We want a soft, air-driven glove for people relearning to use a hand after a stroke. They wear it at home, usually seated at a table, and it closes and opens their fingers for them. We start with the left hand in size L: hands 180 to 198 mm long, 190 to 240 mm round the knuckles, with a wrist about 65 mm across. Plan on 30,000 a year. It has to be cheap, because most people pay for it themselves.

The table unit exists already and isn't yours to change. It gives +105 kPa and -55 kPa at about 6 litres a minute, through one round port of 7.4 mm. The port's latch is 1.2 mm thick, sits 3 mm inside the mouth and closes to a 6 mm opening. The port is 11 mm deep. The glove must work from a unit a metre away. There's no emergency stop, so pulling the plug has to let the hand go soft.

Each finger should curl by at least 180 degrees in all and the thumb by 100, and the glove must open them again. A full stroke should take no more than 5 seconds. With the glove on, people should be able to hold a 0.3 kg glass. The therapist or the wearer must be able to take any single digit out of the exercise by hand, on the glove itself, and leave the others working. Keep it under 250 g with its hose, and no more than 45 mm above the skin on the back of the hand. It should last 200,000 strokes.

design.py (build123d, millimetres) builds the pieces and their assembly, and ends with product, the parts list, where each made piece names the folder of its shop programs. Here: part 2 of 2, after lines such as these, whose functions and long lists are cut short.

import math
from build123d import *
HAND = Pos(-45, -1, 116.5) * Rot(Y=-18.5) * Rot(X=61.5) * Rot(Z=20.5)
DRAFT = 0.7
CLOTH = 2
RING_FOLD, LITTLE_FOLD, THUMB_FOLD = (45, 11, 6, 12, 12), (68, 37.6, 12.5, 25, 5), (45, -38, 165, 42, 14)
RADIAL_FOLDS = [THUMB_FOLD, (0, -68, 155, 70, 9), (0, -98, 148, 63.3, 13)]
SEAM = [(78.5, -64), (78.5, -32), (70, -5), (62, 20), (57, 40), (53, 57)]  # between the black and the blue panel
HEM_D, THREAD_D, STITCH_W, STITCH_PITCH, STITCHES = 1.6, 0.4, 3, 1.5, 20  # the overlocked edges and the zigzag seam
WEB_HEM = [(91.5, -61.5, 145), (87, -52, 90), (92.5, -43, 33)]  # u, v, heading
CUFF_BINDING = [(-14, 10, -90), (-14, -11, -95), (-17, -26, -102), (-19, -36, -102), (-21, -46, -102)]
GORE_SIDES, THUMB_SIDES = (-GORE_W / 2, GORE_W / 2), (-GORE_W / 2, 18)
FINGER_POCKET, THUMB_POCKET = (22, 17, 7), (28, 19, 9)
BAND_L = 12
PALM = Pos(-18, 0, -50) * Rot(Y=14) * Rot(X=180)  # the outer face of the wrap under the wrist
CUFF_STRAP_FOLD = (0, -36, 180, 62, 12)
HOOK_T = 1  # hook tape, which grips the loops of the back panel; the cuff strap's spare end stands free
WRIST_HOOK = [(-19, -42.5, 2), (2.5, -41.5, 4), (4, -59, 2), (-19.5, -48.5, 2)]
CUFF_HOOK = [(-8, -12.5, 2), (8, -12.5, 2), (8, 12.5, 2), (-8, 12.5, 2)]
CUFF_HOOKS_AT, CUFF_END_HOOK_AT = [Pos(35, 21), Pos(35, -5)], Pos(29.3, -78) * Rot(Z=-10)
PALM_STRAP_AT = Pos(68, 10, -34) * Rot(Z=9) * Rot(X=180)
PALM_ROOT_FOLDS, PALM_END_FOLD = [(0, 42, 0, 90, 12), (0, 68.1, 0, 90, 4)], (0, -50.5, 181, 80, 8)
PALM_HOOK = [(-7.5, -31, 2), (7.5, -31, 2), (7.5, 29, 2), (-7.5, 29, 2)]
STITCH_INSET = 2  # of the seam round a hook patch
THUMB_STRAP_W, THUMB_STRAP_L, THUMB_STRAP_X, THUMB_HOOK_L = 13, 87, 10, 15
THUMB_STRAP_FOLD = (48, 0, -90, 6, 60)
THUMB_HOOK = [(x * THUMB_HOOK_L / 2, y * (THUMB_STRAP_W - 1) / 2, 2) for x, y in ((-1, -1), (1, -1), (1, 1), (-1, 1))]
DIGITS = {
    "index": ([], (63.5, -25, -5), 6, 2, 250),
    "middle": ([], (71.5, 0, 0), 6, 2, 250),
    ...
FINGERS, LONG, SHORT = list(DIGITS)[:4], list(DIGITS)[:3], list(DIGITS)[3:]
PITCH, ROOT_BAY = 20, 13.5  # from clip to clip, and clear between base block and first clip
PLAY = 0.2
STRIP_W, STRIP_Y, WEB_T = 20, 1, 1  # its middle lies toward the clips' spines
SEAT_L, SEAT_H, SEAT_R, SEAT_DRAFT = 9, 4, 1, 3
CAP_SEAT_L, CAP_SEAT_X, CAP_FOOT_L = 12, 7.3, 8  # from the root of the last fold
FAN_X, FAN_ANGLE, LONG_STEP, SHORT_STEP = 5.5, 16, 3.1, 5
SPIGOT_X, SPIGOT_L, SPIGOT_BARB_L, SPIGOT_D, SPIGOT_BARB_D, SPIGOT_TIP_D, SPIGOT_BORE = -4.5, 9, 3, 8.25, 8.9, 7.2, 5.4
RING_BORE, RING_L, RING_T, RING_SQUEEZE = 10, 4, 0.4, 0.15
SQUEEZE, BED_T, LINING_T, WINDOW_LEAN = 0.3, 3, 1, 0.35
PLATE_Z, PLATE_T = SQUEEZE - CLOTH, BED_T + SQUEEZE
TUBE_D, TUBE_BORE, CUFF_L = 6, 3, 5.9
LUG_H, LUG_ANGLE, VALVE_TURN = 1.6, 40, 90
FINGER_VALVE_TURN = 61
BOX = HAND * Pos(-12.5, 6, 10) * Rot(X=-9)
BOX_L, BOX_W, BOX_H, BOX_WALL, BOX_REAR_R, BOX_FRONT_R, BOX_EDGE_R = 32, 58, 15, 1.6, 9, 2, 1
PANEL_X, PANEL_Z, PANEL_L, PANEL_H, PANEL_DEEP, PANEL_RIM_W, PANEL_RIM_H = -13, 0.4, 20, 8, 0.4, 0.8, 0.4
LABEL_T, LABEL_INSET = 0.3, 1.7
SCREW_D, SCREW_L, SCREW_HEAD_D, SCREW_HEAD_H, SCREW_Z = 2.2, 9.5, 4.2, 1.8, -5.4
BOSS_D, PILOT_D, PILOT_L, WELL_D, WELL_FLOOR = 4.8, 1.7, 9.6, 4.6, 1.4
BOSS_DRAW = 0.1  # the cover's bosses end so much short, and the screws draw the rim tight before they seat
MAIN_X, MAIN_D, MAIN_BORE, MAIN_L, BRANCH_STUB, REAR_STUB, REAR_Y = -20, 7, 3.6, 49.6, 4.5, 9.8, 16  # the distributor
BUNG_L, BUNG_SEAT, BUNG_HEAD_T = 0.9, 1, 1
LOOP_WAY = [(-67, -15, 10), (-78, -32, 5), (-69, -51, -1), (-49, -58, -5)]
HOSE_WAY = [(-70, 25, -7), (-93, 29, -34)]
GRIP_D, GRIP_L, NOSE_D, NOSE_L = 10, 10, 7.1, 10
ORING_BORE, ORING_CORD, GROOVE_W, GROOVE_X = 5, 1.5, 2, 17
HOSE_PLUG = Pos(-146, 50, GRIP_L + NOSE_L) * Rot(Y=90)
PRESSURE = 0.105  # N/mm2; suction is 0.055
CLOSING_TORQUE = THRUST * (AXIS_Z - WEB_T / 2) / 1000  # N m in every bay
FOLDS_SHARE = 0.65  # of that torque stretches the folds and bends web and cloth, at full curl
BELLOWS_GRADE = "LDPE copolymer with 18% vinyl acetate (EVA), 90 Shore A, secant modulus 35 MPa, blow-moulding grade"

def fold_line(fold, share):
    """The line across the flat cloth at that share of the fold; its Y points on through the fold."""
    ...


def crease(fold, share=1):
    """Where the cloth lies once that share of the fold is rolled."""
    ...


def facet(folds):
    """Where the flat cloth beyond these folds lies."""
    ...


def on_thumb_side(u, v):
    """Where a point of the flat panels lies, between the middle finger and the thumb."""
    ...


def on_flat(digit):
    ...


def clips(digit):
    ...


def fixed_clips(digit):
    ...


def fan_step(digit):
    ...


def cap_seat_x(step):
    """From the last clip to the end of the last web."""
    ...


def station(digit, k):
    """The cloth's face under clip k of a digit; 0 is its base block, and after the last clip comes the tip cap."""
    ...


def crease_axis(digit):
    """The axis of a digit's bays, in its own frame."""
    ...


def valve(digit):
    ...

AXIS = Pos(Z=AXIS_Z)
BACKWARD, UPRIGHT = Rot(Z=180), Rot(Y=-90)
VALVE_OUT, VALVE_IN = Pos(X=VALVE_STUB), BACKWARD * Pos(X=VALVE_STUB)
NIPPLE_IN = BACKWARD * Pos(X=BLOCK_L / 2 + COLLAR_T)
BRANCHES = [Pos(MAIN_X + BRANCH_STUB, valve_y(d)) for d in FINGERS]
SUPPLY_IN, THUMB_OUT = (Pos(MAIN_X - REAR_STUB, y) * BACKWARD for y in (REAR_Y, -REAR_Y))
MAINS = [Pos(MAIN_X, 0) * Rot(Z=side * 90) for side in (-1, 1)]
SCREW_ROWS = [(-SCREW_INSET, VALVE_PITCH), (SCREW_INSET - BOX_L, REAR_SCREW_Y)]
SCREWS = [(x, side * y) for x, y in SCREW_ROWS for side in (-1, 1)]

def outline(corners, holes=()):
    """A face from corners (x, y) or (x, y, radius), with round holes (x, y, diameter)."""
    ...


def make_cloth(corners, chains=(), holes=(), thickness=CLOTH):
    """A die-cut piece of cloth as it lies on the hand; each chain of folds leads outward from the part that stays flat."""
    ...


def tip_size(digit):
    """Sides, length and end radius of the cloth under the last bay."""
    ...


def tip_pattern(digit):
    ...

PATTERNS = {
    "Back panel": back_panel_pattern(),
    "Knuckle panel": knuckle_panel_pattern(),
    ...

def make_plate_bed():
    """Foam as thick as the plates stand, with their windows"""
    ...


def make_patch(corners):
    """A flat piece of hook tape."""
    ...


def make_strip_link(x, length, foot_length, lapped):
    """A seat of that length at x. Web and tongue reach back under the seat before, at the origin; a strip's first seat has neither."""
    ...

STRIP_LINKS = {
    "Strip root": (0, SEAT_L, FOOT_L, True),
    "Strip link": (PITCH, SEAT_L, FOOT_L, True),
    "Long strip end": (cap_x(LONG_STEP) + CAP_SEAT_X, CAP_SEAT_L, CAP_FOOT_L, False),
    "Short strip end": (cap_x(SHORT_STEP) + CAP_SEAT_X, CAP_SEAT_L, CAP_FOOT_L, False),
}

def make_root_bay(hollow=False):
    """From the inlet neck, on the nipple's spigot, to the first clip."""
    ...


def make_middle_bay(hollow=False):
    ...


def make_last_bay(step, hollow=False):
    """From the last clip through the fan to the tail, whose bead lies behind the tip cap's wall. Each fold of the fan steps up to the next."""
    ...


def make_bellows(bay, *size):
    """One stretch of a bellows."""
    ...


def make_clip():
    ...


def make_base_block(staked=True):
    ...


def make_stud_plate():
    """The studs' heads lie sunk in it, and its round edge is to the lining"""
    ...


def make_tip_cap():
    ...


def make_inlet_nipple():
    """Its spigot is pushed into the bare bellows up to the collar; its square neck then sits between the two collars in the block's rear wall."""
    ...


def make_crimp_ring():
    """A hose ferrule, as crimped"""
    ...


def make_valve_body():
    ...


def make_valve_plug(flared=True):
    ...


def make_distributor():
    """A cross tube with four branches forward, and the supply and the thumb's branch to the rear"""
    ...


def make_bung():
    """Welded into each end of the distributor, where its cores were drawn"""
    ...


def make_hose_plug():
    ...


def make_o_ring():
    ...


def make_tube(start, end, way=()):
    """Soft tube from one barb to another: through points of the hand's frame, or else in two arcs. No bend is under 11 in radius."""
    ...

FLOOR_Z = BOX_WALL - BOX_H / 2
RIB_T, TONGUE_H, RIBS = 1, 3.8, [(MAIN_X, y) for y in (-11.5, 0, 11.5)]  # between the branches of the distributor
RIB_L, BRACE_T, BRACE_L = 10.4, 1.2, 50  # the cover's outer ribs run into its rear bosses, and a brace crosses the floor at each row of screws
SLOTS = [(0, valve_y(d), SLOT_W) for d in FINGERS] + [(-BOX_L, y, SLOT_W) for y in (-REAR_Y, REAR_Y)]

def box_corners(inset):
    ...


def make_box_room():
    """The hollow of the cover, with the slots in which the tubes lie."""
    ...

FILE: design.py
def make_box_cover():
    room = make_box_room()
    with BuildPart() as cover:
        extrude(outline(box_corners(0)).moved(Pos(Z=FLOOR_Z)), BOX_H - BOX_WALL, taper=1)
        fillet(cover.faces().sort_by(Axis.Z)[-1].edges(), BOX_EDGE_R)
        extrude(outline(box_corners(LABEL_INSET - PLAY)).moved(Pos(Z=BOX_H / 2)), -LABEL_T, mode=Mode.SUBTRACT)
        for side in (Plane.XZ.offset(BOX_W / 2), Plane.XZ.offset(-BOX_W / 2)):  # the oval panels, each in a raised rim
            with BuildSketch(side):
                with Locations((PANEL_X, PANEL_Z)):
                    RectangleRounded(PANEL_L + 2 * PANEL_RIM_W, PANEL_H + 2 * PANEL_RIM_W, 3 + PANEL_RIM_W)
            extrude(amount=PANEL_RIM_H, both=True)
            with BuildSketch(side):
                with Locations((PANEL_X, PANEL_Z)):
                    RectangleRounded(PANEL_L, PANEL_H, 3)
            extrude(amount=PANEL_DEEP + 0.1, both=True, mode=Mode.SUBTRACT)
        add(room, mode=Mode.SUBTRACT)
        with BuildSketch(Plane.XY.offset(SCREW_Z + WELL_FLOOR + BOSS_DRAW)):  # screw bosses
            with Locations(SCREWS):
                Circle(BOSS_D / 2)
        extrude(amount=BOX_H / 2 - BOX_WALL - SCREW_Z - WELL_FLOOR - BOSS_DRAW, taper=-DRAFT)
        with Locations(*[(x, y, SCREW_Z + WELL_FLOOR) for x, y in SCREWS]):
            Cone(PILOT_D / 2 + 0.06, PILOT_D / 2 - 0.06, PILOT_L, align=(Align.CENTER, Align.CENTER, Align.MIN), mode=Mode.SUBTRACT)
        with BuildSketch(Plane.XY.offset(MAIN_D / 2 + PLAY)):  # ribs that hold the distributor down
            with Locations(RIBS):
                Rectangle(RIB_L, RIB_T)
        extrude(amount=BOX_H / 2 - BOX_WALL - MAIN_D / 2)
    return cover.part


def make_box_base():
    """A braced floor with tongues that close the cover's slots, and cradles for the distributor"""
    with BuildPart() as base:
        extrude(outline(box_corners(0)).moved(Pos(Z=FLOOR_Z)), -BOX_WALL, taper=1)
        fillet(base.faces().sort_by(Axis.Z)[0].edges(), BOX_EDGE_R - 0.3)
        tongues = [(x + math.copysign(BOX_WALL / 2 - 0.05, MAIN_X - x), y, width) for x, y, width in SLOTS]
        with BuildSketch(Plane.XY.offset(FLOOR_Z)):
            for x, y, width in tongues:
                with Locations((x, y)):
                    Rectangle(BOX_WALL - 0.2, width + 0.3)
            with Locations(RIBS):
                Rectangle(MAIN_D + 0.6, RIB_T + 0.1)
        extrude(amount=TONGUE_H, taper=1)
        for x, y, width in tongues:
            with Locations((x, y)):
                Cylinder(width / 2, 2 * BOX_WALL, rotation=(0, 90, 0), mode=Mode.SUBTRACT)
        with Locations((MAIN_X, 0)):
            Cylinder(MAIN_D / 2, MAIN_L, rotation=(90, 0, 0), mode=Mode.SUBTRACT)
        with Locations(*[(x, y, FLOOR_Z) for x, y in SCREWS]):
            Cylinder(WELL_D / 2 + 1.1, SCREW_Z + WELL_FLOOR - FLOOR_Z, align=(Align.CENTER, Align.CENTER, Align.MIN))
        with BuildSketch(Plane.XY.offset(FLOOR_Z)):
            with Locations([(x, 0) for x, _ in SCREW_ROWS]):
                Rectangle(BRACE_T, BRACE_L)
        extrude(amount=SCREW_Z + WELL_FLOOR - FLOOR_Z, taper=1)
        with Locations(*[(x, y, SCREW_Z) for x, y in SCREWS]):
            Cylinder(WELL_D / 2, BOX_H, align=(Align.CENTER, Align.CENTER, Align.MAX), mode=Mode.SUBTRACT)
            Cylinder(SCREW_D / 2 + 0.1, BOX_H, mode=Mode.SUBTRACT)
    return base.part


def make_label():
    with BuildPart() as label:
        extrude(outline(box_corners(LABEL_INSET)), LABEL_T)
    return label.part


def make_screw():
    with BuildPart() as screw:
        with BuildSketch(Plane.XZ):
            Polygon((0, -SCREW_L), (0.2, -SCREW_L), (SCREW_D / 2, 1.8 - SCREW_L), (SCREW_D / 2, 0), (SCREW_HEAD_D / 2, 0), (SCREW_HEAD_D / 2, 1),
                    (1.4, SCREW_HEAD_H), (0, SCREW_HEAD_H), align=None)
        revolve(axis=Axis.Z)
    return screw.part


# ---------------------------------------------------------------- the glove

def band_place(digit, k):
    """The first band hangs under a clip, the next under the last web, and the last one beside it, under the tip cap."""
    size, y = (THUMB_POCKET, sum(THUMB_SIDES) / 2) if digit == "thumb" else (FINGER_POCKET, 0)
    n = min(k, clips(digit))
    x = -1.5 if k < clips(digit) else cap_seat_x(fan_step(digit)) - CLOTH / 2 + (k - n - 0.5) * BAND_L
    return station(digit, n) * Pos(x, y, -CLOTH - size[1]) * Rot(X=180)


CLIPS = [(d, k) for d in DIGITS for k in range(1, clips(d) + 1)]
LINKS = [(d, k) for d, k in CLIPS if k < clips(d)]  # from clip k to the next
GORES = [(d, k) for d, k in LINKS if d in FINGERS and k >= fixed_clips(d)]
BANDS, THUMB_BANDS = ([(d, k) for d in digits for k in (4 if d in LONG else 3, clips(d), clips(d) + 1)] for digits in (FINGERS, ["thumb"]))
# The two panels as they are cut: each stretch at its place in the flat
PANELS = {
    "Finger panel": [(Location(), PATTERNS["Knuckle panel"]), (on_flat("thumb") * Pos(X=2 * PITCH), PATTERNS["Thumb gore"]),
                     *((on_flat(d) * Pos(X=(k - 1) * PITCH), PATTERNS["Finger gore"]) for d, k in GORES),
                     *((on_flat(d) * Pos(X=(clips(d) - 1) * PITCH), tip_pattern(d)) for d in DIGITS)],
    "Back panel": [(Location(), PATTERNS["Back panel"]), (on_flat("thumb") * Pos(X=PITCH), PATTERNS["Finger gore"])],
}
TUBES = {f"{d.capitalize()} tube": (valve(d) * VALVE_OUT, station(d, 0) * AXIS * NIPPLE_IN) for d in DIGITS}
TUBES["Thumb loop"] = (BOX * THUMB_OUT, valve("thumb") * VALVE_IN, LOOP_WAY)
TUBES["Supply hose"] = (BOX * SUPPLY_IN, HOSE_PLUG * BACKWARD, HOSE_WAY)

if __name__ == "__main__":
    cloth = {name: make_cloth(*pattern) for name, pattern in PATTERNS.items()}
    tube = {name: ends[0] * make_tube(*ends) for name, ends in TUBES.items()}
    clip, block, cap, nipple, ring, plate = make_clip(), make_base_block(), make_tip_cap(), make_inlet_nipple(), make_crimp_ring(), make_stud_plate()
    link = {name: make_strip_link(*sizes) for name, sizes in STRIP_LINKS.items()}
    root, cell = make_bellows(make_root_bay), make_bellows(make_middle_bay)
    bellows_end = {step: make_bellows(make_last_bay, step) for step in (LONG_STEP, SHORT_STEP)}
    valve_body, valve_plug = make_valve_body(), make_valve_plug()
    link_tube, bung, screw = make_tube(BRANCHES[0], BOX.inverse() * valve("index") * VALVE_IN), make_bung(), make_screw()
    thumb_side, cuff_strap, cuff_hook = HAND * crease(THUMB_FOLD), HAND * PALM * Pos(Z=HOOK_T + CLOTH), make_patch(CUFF_HOOK)
    palm_strap, cuff_hooks = HAND * PALM_STRAP_AT, [*CUFF_HOOKS_AT, crease(CUFF_STRAP_FOLD) * CUFF_END_HOOK_AT]
    palm_end, palm_hook = palm_strap * crease(PALM_END_FOLD), palm_strap * Pos(Z=-CLOTH - HOOK_T)
    thumb_strap = HAND * facet(RADIAL_FOLDS[:2]) * fold_line(RADIAL_FOLDS[1], 1) * Rot(Y=180) * Pos(THUMB_STRAP_X, THUMB_STRAP_W / 2, 2 * CLOTH)
    thumb_hook = thumb_strap * crease(THUMB_STRAP_FOLD) * Pos(X=THUMB_STRAP_L - THUMB_HOOK_L / 2 - 0.5)
    assembly = Compound(children=[
        HAND * cloth["Back panel"],  # Back panel-1
        HAND * cloth["Knuckle panel"],  # Knuckle panel-1
        *[station(d, k) * cloth["Finger gore"] for d, k in GORES],  # Finger gore
        station("thumb", 2) * cloth["Finger gore"],  # Thumb root gore-1
        station("thumb", 3) * cloth["Thumb gore"],  # Thumb gore-1
        *[station(d, clips(d)) * cloth["Finger tip"] for d in LONG],  # Finger tip
        station("little", 4) * cloth["Little tip"],  # Little tip-1
        station("thumb", 4) * cloth["Thumb tip"],  # Thumb tip-1
        *[band_place(d, k) * cloth["Finger band"] for d, k in BANDS],  # Finger band
        *[band_place(d, k) * cloth["Thumb band"] for d, k in THUMB_BANDS],  # Thumb band
        thumb_side * Pos(Z=HOOK_T + CLOTH) * cloth["Wrist strap"],  # Wrist strap-1
        thumb_side * make_patch(WRIST_HOOK),  # Wrist hook patch-1
        cuff_strap * cloth["Cuff strap"],  # Cuff strap-1
        *[cuff_strap * place * Pos(Z=-CLOTH - HOOK_T) * cuff_hook for place in cuff_hooks],  # Cuff hook patch
        palm_strap * cloth["Palm strap"],  # Palm strap-1
        palm_hook * make_patch(PALM_HOOK),  # Palm hook patch-1
        palm_hook * cloth["Palm tongue"],  # Palm tongue-1
        palm_end * Pos(Z=CLOTH) * cloth["Pull tab"],  # Pull tab-1
        thumb_strap * cloth["Thumb strap"],  # Thumb strap-1
        thumb_hook * make_patch(THUMB_HOOK),  # Thumb hook patch-1
        *[station(d, 1) * link["Strip root"] for d in DIGITS],  # Strip root
        *[station(d, k) * link["Strip link"] for d, k in LINKS],  # Strip link
        *[station(d, clips(d)) * link["Long strip end"] for d in LONG],  # Long strip end
        *[station(d, clips(d)) * link["Short strip end"] for d in SHORT],  # Short strip end
        *[station(d, 0) * block for d in DIGITS],  # Base block
        *[station(d, 0) * Pos(Z=PLATE_Z) * plate for d in DIGITS],  # Stud plate
        HAND * Pos(Z=-CLOTH) * make_plate_bed(),  # Plate bed-1
        HAND * Pos(Z=-CLOTH - BED_T) * cloth["Lining"],  # Lining-1
        *[station(d, k) * clip for d, k in CLIPS],  # Clip
        *[station(d, clips(d) + 1) * cap for d in DIGITS],  # Tip cap
        *[station(d, 0) * AXIS * nipple for d in DIGITS],  # Inlet nipple
        *[station(d, 0) * AXIS * Pos(X=SPIGOT_X + PLAY + RING_L / 2) * ring for d in DIGITS],  # Crimp ring
        *[station(d, 1) * AXIS * root for d in DIGITS],  # Bellows root
        *[station(d, k) * AXIS * cell for d, k in LINKS],  # Bellows cell
        *[station(d, clips(d)) * AXIS * bellows_end[LONG_STEP] for d in LONG],  # Long bellows end
        *[station(d, clips(d)) * AXIS * bellows_end[SHORT_STEP] for d in SHORT],  # Short bellows end
        *[valve(d) * valve_body for d in DIGITS],  # Valve body
        *[valve(d) * valve_plug for d in DIGITS],  # Valve plug
        BOX * make_distributor(),  # Distributor-1
        *[BOX * half * Pos(X=MAIN_L / 2 + BUNG_SEAT) * bung for half in MAINS],  # Bung
        BOX * make_box_cover(),  # Box cover-1
        BOX * make_box_base(),  # Box base-1
        BOX * Pos(Z=BOX_H / 2 - LABEL_T) * make_label(),  # Label-1
        *[BOX * Pos(x, y, SCREW_Z) * Rot(X=180) * screw for x, y in SCREWS],  # Screw
        *[BOX * branch * link_tube for branch in BRANCHES],  # Link tube
        tube["Index tube"],  # Index tube-1
        tube["Middle tube"],  # Middle tube-1
        tube["Ring tube"],  # Ring tube-1
        tube["Little tube"],  # Little tube-1
        tube["Thumb tube"],  # Thumb tube-1
        tube["Thumb loop"],  # Thumb loop-1
        tube["Supply hose"],  # Supply hose-1
        HOSE_PLUG * make_hose_plug(),  # Hose plug-1
        HOSE_PLUG * Pos(X=GROOVE_X) * Rot(Y=90) * make_o_ring(),  # O-ring-1
    ])

    def body(digit, k):
        return "hand" if k <= fixed_clips(digit) else f"{digit} link {k}"

    def nth(piece, digit):
        """The copy of a piece that each digit has once."""
        return f"{piece}-{list(DIGITS).index(digit) + 1}"

    def last(piece, digit):
        """The copy of a piece that ends the long and the short actuators."""
        return nth(f"Long {piece}", digit) if digit in LONG else f"Short {piece}-{SHORT.index(digit) + 1}"

    def holder(digit, k):
        return nth("Base block", digit) if k == 0 else nth("Tip cap", digit) if k > clips(digit) else f"Clip-{CLIPS.index((digit, k)) + 1}"

    # The bellows, strip and cloth of the bay that follows clip k
    def bellows(digit, k):
        return nth("Bellows root", digit) if k == 0 else last("bellows end", digit) if k == clips(digit) else f"Bellows cell-{LINKS.index((digit, k)) + 1}"

    def strip(digit, k):
        return nth("Strip root", digit) if k == 0 else last("strip end", digit) if k == clips(digit) else f"Strip link-{LINKS.index((digit, k)) + 1}"

    def gore(digit, k):
        if k == clips(digit):
            return nth("Finger tip", digit) if digit in LONG else f"{digit.capitalize()} tip-1"
        if k < fixed_clips(digit):
            return "Back panel-1" if digit == "thumb" or (digit, k) == ("index", 0) else "Knuckle panel-1"
        return {2: "Thumb root gore-1", 3: "Thumb gore-1"}[k] if digit == "thumb" else f"Finger gore-{GORES.index((digit, k)) + 1}"

    def way(place, x, y, z):
        return list((place * Pos(x, y, z)).position - place.position)

    def put(copies, place, direction, travel=20):
        return {"put": copies, "from": way(place, *direction), "travel": travel}

    UP, DOWN, AHEAD, BEHIND, THUMBWARD = (0, 0, 1), (0, 0, -1), (1, 0, 0), (-1, 0, 0), (0, -1, 0)
    # The bays that bend. The straps hold the others down on the hand, and the root bay is drawn as it lies without pressure, unstretched
    BAYS = [(d, k) for d, k in CLIPS if k >= fixed_clips(d)]
    bands = {place: f"{name}-{n}" for name, places in (("Finger band", BANDS), ("Thumb band", THUMB_BANDS)) for n, place in enumerate(places, 1)}

    def bay_name(digit, k):
        return f"{digit} {k - fixed_clips(digit) + 1}"

    def bay_joint(digit, k):
        """Across the middle of the web; each bay takes an equal share of the curl."""
        end = cap_seat_x(fan_step(digit)) if k == clips(digit) else PITCH - SEAT_L / 2
        middle, share = station(digit, k) * Pos((SEAT_L / 2 + end) / 2, 0, WEB_T), DIGITS[digit][4] / (clips(digit) - fixed_clips(digit) + 1)
        return {"name": bay_name(digit, k), "type": "hinge", "on": body(digit, k), "moves": body(digit, k + 1), "at": middle.position,
                "axis": way(middle, *crease_axis(digit)), "range": [-3, share], "flexes": bellows(digit, k)}

    def curl(**angles):
        return {bay_name(d, k): angles[d] for d, k in BAYS if d in angles}

    def thread(diameter, colour, places):
        return {"d": diameter, "finish": f"{colour} fabric", "through": [[on, place.position, way(place, *AHEAD)] for on, place in places]}

    def hem(digit):
        """The overlocked edge: out along one side of a digit, round its tip and back."""
        ((y0, y1), length, radius), n, depth = tip_size(digit), clips(digit), Pos(Z=-CLOTH / 2)
        sides = [[(body(digit, k), station(digit, k) * Pos(Y=y) * Rot(Z=heading)) for k in range(fixed_clips(digit) + 1, n + 1)]
                 for y, heading in ((y0 - HEM_D / 2, 0), (y1 + HEM_D / 2, 180))]
        nose = [(body(digit, n + 1), station(digit, n) * Pos(length - radius, y) * Rot(Z=angle) * Pos(Y=-radius - HEM_D / 2))
                for y, angles in ((y0 + radius, (0, 40, 80)), (y1 - radius, (100, 140, 180))) for angle in angles]
        return [(on, place * depth) for on, place in (*sides[0], *nose, *sides[1][::-1])]

    web_hem = [("hand", on_thumb_side(u, v) * Pos(Z=-CLOTH / 2) * Rot(Z=heading)) for u, v, heading in WEB_HEM]
    hems = [hem("thumb")[1:-1] + web_hem + hem("index"), *(hem(d) for d in FINGERS[1:])]
    binding = [("hand", on_thumb_side(u - HEM_D / 2, v) * Pos(Z=-CLOTH / 2) * Rot(Z=heading)) for u, v, heading in CUFF_BINDING]
    zigzag = [("hand", on_thumb_side(SEAM[1][0] + (-1) ** k * STITCH_W / 2, SEAM[0][1] + k * STITCH_PITCH) * Pos(Z=THREAD_D / 2) * Rot(Z=90)) for k in range(STITCHES)]

    def overlock(edge):
        """The thread that loops from the cloth's face over a hem."""
        marks = []
        for (on, start), (onward, end) in zip(edge, edge[1:]):
            run = Edge.make_spline([start.position, end.position], tangents=[Plane(start).x_dir, Plane(end).x_dir])
            count = round(run.length / STITCH_PITCH)
            for share in (k / count for k in range(count)):
                inward = Plane(start).z_dir.cross(run % share)
                marks.append((on if share < 0.5 else onward, Plane(run @ share, run % share, (run % share).cross(inward))))
        return [(on, mark.location * Pos(0, k % 2 * (STITCH_W - HEM_D / 2), (CLOTH + THREAD_D) / 2)) for k, (on, mark) in enumerate(marks)]

    def box_seam(face, patch):
        """The seam that holds an oblong hook patch, on its strap's outer face."""
        (x0, y0, _), _, (x1, y1, _), _ = patch
        inset = 2 * STITCH_INSET
        turns = [(x1 - inset, y0 + inset), (x1 - inset, y1 - inset), (x0 + inset, y1 - inset), (x0 + inset, y0 + inset)]
        return [("hand", face * Pos(*turns[k % 4], THREAD_D / 2) * Rot(Z=90 * (k + side)) * Pos(Y=-STITCH_INSET)) for k in range(5) for side in (0, 1)][:-1]

    stitches = [*(overlock(edge) for edge in hems), box_seam(palm_strap, PALM_HOOK), *(box_seam(cuff_strap * place, CUFF_HOOK) for place in cuff_hooks)]

    bodies = {"hand": []}
    for d in DIGITS:
        n = clips(d)
        for k in range(fixed_clips(d) + 1, n + 1):
            bodies[body(d, k)] = [holder(d, k), strip(d, k - 1), gore(d, k), bellows(d, k)] + ([bands[d, k]] if (d, k) in bands else [])
        bodies[body(d, n)].append(strip(d, n))
        bodies[body(d, n + 1)] = [holder(d, n + 1), bands[d, n + 1]]
        bodies[f"{d} lever"] = [nth("Valve plug", d)]

    joins = [[a, "Back panel-1", "sew"] for a in ("Knuckle panel-1", "Wrist strap-1", "Cuff hook patch-1", "Palm strap-1", "Thumb strap-1")]
    joins += [["Thumb gore-1", "Thumb root gore-1", "sew"], ["Palm tongue-1", "Knuckle panel-1", "sew"], ["Plate bed-1", "Back panel-1", "sew"], ["Lining-1", "Plate bed-1", "sew"]]
    joins += [["Wrist hook patch-1", "Wrist strap-1", "sew"], ["Thumb hook patch-1", "Thumb strap-1", "sew"], *([f"Cuff hook patch-{n}", "Cuff strap-1", "sew"] for n in (1, 2, 3))]
    joins += [[a, "Palm strap-1", "sew"] for a in ("Palm hook patch-1", "Pull tab-1")]
    # The stretches of one panel or bellows have no joins among them.
    joins += [[band, gore(d, min(k, clips(d))), "sew"] for (d, k), band in bands.items()]
    # The links are high-frequency welded in their laps. Each strip is primed, and bonded to the cloth from end to end with two-part polyurethane adhesive.
    joins += [[strip(d, k), strip(d, k - 1), "weld"] for d, k in CLIPS]
    joins += [[strip(d, k), gore(d, k), "glue"] for d in DIGITS for k in range(clips(d) + 1)]
    joins += [[strip(d, k), gore(d, k + 1), "glue"] for d, k in CLIPS if fixed_clips(d) <= k + 1 <= clips(d)]
    joins += [[holder(d, k), strip(d, k - 1), "snap"] for d, k in CLIPS]
    joins += [[bellows(d, k + side), holder(d, k), "snap"] for d, k in CLIPS for side in (-1, 0)]

    for d in DIGITS:
        joins += [[bands[d, clips(d) + 1], bands[d, clips(d)], "sew"],
                  [nth("Tip cap", d), last("strip end", d), "snap"], [nth("Tip cap", d), last("bellows end", d), "snap"],
                  [nth("Base block", d), nth("Stud plate", d), "stake"], ["Lining-1", nth("Stud plate", d), "glue"],
                  [nth("Inlet nipple", d), nth("Base block", d), "snap"], [nth("Inlet nipple", d), bellows(d, 0), "snap"], [nth("Crimp ring", d), bellows(d, 0), "crimp"]]
        feed = "Thumb loop-1" if d == "thumb" else nth("Link tube", d)
        joins += [[f"{d.capitalize()} tube-1", nth(barb, d), "snap"] for barb in ("Inlet nipple", "Valve body")]
        joins += [[feed, barb, "snap"] for barb in ("Distributor-1", nth("Valve body", d))]
    joins += [["Supply hose-1", "Distributor-1", "snap"], ["Supply hose-1", "Hose plug-1", "snap"],
              ["Bung-1", "Distributor-1", "weld"], ["Bung-2", "Distributor-1", "weld"], ["Label-1", "Box cover-1", "glue"]]

    # The cloth is sewn first; the stretches of a panel or bellows are one piece, and come as one. Each strip is welded up aside, and bonded on.
    # Each actuator is built aside, and its feet are pressed into the strip. The air lines come last.
    order = [{"put": ["Back panel-1"]}, put(["Knuckle panel-1"], HAND, UP), put(["Plate bed-1"], HAND, DOWN, 8)]
    order += [put([gore(d, k)], station(d, k), UP) for d, k in BAYS]
    order += [put([band], station(d, k), DOWN) for (d, k), band in bands.items()]
    order += [put(["Cuff hook patch-1", "Cuff hook patch-2"], HAND * PALM, UP), put(["Cuff strap-1"], HAND * PALM, UP),
              put(["Cuff hook patch-3"], cuff_strap * crease(CUFF_STRAP_FOLD), DOWN, 4), put(["Wrist hook patch-1"], thumb_side, UP),
              put(["Wrist strap-1"], HAND * facet(RADIAL_FOLDS[:2]), UP, 60),
              put(["Palm tongue-1"], HAND, DOWN, 40), put(["Palm hook patch-1"], HAND, DOWN), put(["Palm strap-1"], HAND, DOWN, 40), put(["Pull tab-1"], palm_end, UP),
              put(["Thumb strap-1"], thumb_strap, AHEAD, 30), put(["Thumb hook patch-1"], thumb_hook, UP, 4)]
    for d in DIGITS:
        chain = [{"put": [strip(d, 0)]}, *(put([strip(d, k)], station(d, 1), DOWN, 8) for k in range(1, clips(d) + 1))]
        order += [{"group": f"{d} strip", "steps": chain}, put([f"@{d} strip"], station(d, 1), UP)]
    # The ring is slipped on the inlet neck, the nipple pushed in and the ring crimped; then clips, base block and tip cap are pressed onto its necks from the side.
    for d in DIGITS:
        line = [{"put": [bellows(d, 0)]}, *(put([bellows(d, k)], station(d, 1), AHEAD) for k in range(1, clips(d) + 1))]
        line += [put([nth(piece, d)], station(d, 1), BEHIND) for piece in ("Crimp ring", "Inlet nipple")]
        line += [put([holder(d, k) for k in range(clips(d) + 2)], station(d, 1), (0, 1, 0))]
        order += [{"group": f"{d} actuator", "steps": line}, put([f"@{d} actuator"], station(d, 1), UP, 30), put([nth("Stud plate", d)], station(d, 0), DOWN, 8)]
    order += [put(["Lining-1"], HAND, DOWN, 8)]

    def plugs(digits):
        return put([nth("Valve plug", d) for d in digits], valve(digits[0]), UP, 25)

    # The box is shut over the tubes and the valves' barbs; the plugs, whose wings overhang it, go in afterwards.
    order += [{"group": "thumb valve", "steps": [{"put": [nth("Valve body", "thumb")]}, plugs(["thumb"])]},
              {"group": "manifold", "steps": [
                  {"put": ["Distributor-1"]}, put(["Bung-1"], BOX, THUMBWARD), put(["Bung-2"], BOX, (0, 1, 0)), put([nth("Link tube", d) for d in FINGERS], BOX, AHEAD),
                  put([nth("Valve body", d) for d in FINGERS], BOX, AHEAD), put(["Thumb loop-1", "Supply hose-1"], BOX, BEHIND),
                  put(["Box cover-1"], BOX, UP), put(["Box base-1"], BOX, DOWN), put([f"Screw-{n + 1}" for n in range(len(SCREWS))], BOX, DOWN), put(["Label-1"], BOX, UP),
                  plugs(FINGERS), *(put([f"{d.capitalize()} tube-1"], BOX, AHEAD, 8) for d in FINGERS), put(["@thumb valve"], valve("thumb"), AHEAD),
                  put(["Hose plug-1"], HOSE_PLUG, AHEAD), put(["O-ring-1"], HOSE_PLUG, AHEAD)]},
              put(["@manifold"], BOX, BEHIND, 30), put(["Thumb tube-1"], station("thumb", 0), BEHIND, 10)]

    def made(names, material, finish, **more):
        return {name: {"folder": name.lower().replace(" ", "_"), "material": material, "finish": finish, **more} for name in names}

    BLACK, BLACK_CLOTH = "#141518 plastic", ("Back panel", "Palm tongue", "Pull tab", "Thumb strap", "Lining")
    GRIP_CLOTH = ("Finger band", "Thumb band")
    product = {
        "name": "Soft pneumatic rehabilitation glove, left hand",
        "yearly": 30000,
        "pieces": {
            **made([name for name in PATTERNS if name not in (*BLACK_CLOTH, *GRIP_CLOTH)], "fabric", "#0f18b4 fabric"),  # fabric-faced neoprene
            **made(GRIP_CLOTH, "fabric", "black rubber"),  # the same, its outer face printed with silicone rubber to grip a glass
            **made([*BLACK_CLOTH, "Thumb root gore", "Wrist hook patch", "Cuff hook patch", "Palm hook patch", "Thumb hook patch"], "fabric", "#101012 fabric"),
            **made(["Plate bed"], "foam", "#101012 fabric"),
            **made(STRIP_LINKS, "TPU", "#0a5fdc plastic"),
            # The bellows are ordered by their grade, EVA, which is stocked under LDPE
            **made(["Bellows root", "Bellows cell", "Long bellows end", "Short bellows end"], "LDPE", BLACK, flexible=True, grade=BELLOWS_GRADE),
            **made(["Base block"], "ABS", BLACK, set=True),
            **made(["Stud plate", "Clip", "Tip cap", "Box cover", "Box base"], "ABS", BLACK),
            **made(["Inlet nipple", "Valve body", "Distributor", "Bung"], "PP", BLACK),
            **made(["Hose plug"], "PP", "white plastic"),
            **made(["Valve plug"], "acetal (POM)", "white plastic", set=True),
            **made(["Label"], "PET", "#23272e plastic"),
            **{name: {"bought": "silicone tube 3 x 6, 70 Shore A, cut to length", "material": "silicone", "finish": "black rubber", "tube": TUBE_D} for name in [*TUBES, "Link tube"]},
            "Crimp ring": {"bought": f"hose crimp ferrule {RING_BORE} x {RING_L}, aluminium, black anodised", "material": "aluminium 5052-H32", "finish": "black paint"},
            "O-ring": {"bought": "ORING 5x1.5"},
            "Screw": {"bought": "TAPPING 2.2x9.5"},
        },
        "bodies": bodies,
        "joins": joins,
        "joints": [bay_joint(d, k) for d, k in BAYS] + [
            {"name": f"{d} valve", "type": "hinge", "on": "hand", "moves": f"{d} lever", "at": valve(d).position, "axis": way(valve(d), *UP),
             "range": [0, VALVE_TURN if d == "thumb" else FINGER_VALVE_TURN], "holds_by": [nth("Valve plug", d), nth("Valve body", d)]} for d in DIGITS],
        "stops": [{"joint": f"{d} valve", "at": at, "between": [nth("Valve plug", d), nth("Valve body", d)]} for d, at in [*((d, 0) for d in DIGITS), ("thumb", VALVE_TURN)]],
        "slings": [[band(d, k), body(d, k), body(d, k + 1)] for d, k in BAYS for band in (strip, gore)]
        + [[bands[d, clips(d)], body(d, clips(d)), body(d, clips(d) + 1)] for d in DIGITS],  # the band under the last web is sewn to the next as well
        "drives": [{"joint": bay_name(d, k), "by": [bellows(d, k), holder(d, k + 1)], "rated": round((1 - FOLDS_SHARE) * CLOSING_TORQUE * crease_axis(d).Y, 3),
                    "peak": round(CLOSING_TORQUE * crease_axis(d).Y, 3), "speed": 50} for d, k in BAYS],
        "cables": [*(thread(HEM_D, "#1c34d8", places) for places in hems), thread(HEM_D, "#101012", binding), thread(THREAD_D, "#101012", zigzag),
                   *(thread(THREAD_D, "#2a4cf0", places) for places in stitches)],
        "tools": [{"on": nth("Tip cap", d), "at": (station(d, clips(d) + 1) * Pos(X=CAP_SEAT_X)).position, "payload_kg": 0.06} for d in DIGITS],
        "order": order,
        "show": [{"move": curl(index=27, middle=27, ring=27, little=27, thumb=20), "seconds": 1.6},
                 {"move": curl(**dict.fromkeys(DIGITS, 0)), "seconds": 1.2},
                 {"move": {f"{d} valve": 60 for d in FINGERS[1:]}, "seconds": 0.6},
                 {"move": curl(index=27, thumb=23), "seconds": 1.3},
                 {"move": curl(index=0, thumb=0), "seconds": 1.1},
                 {"move": {f"{d} valve": 0 for d in FINGERS[1:]}, "seconds": 0.5}],
        "stands": False,
        "mounted": ["Back panel-1"],  # the wearer's hand holds it
        "spec": {
            "grams": 170,
            "flows": [{"of": "air", "bar": PRESSURE * 10, "in": (HOSE_PLUG * Pos(X=GRIP_L + NOSE_L - 1)).position, "out": (station(d, clips(d)) * AXIS).position,
                       "open": {f"{d} valve": 0}, "shut": {f"{d} valve": FINGER_VALVE_TURN}, "bore": 1.8} for d in DIGITS],
        },
    }
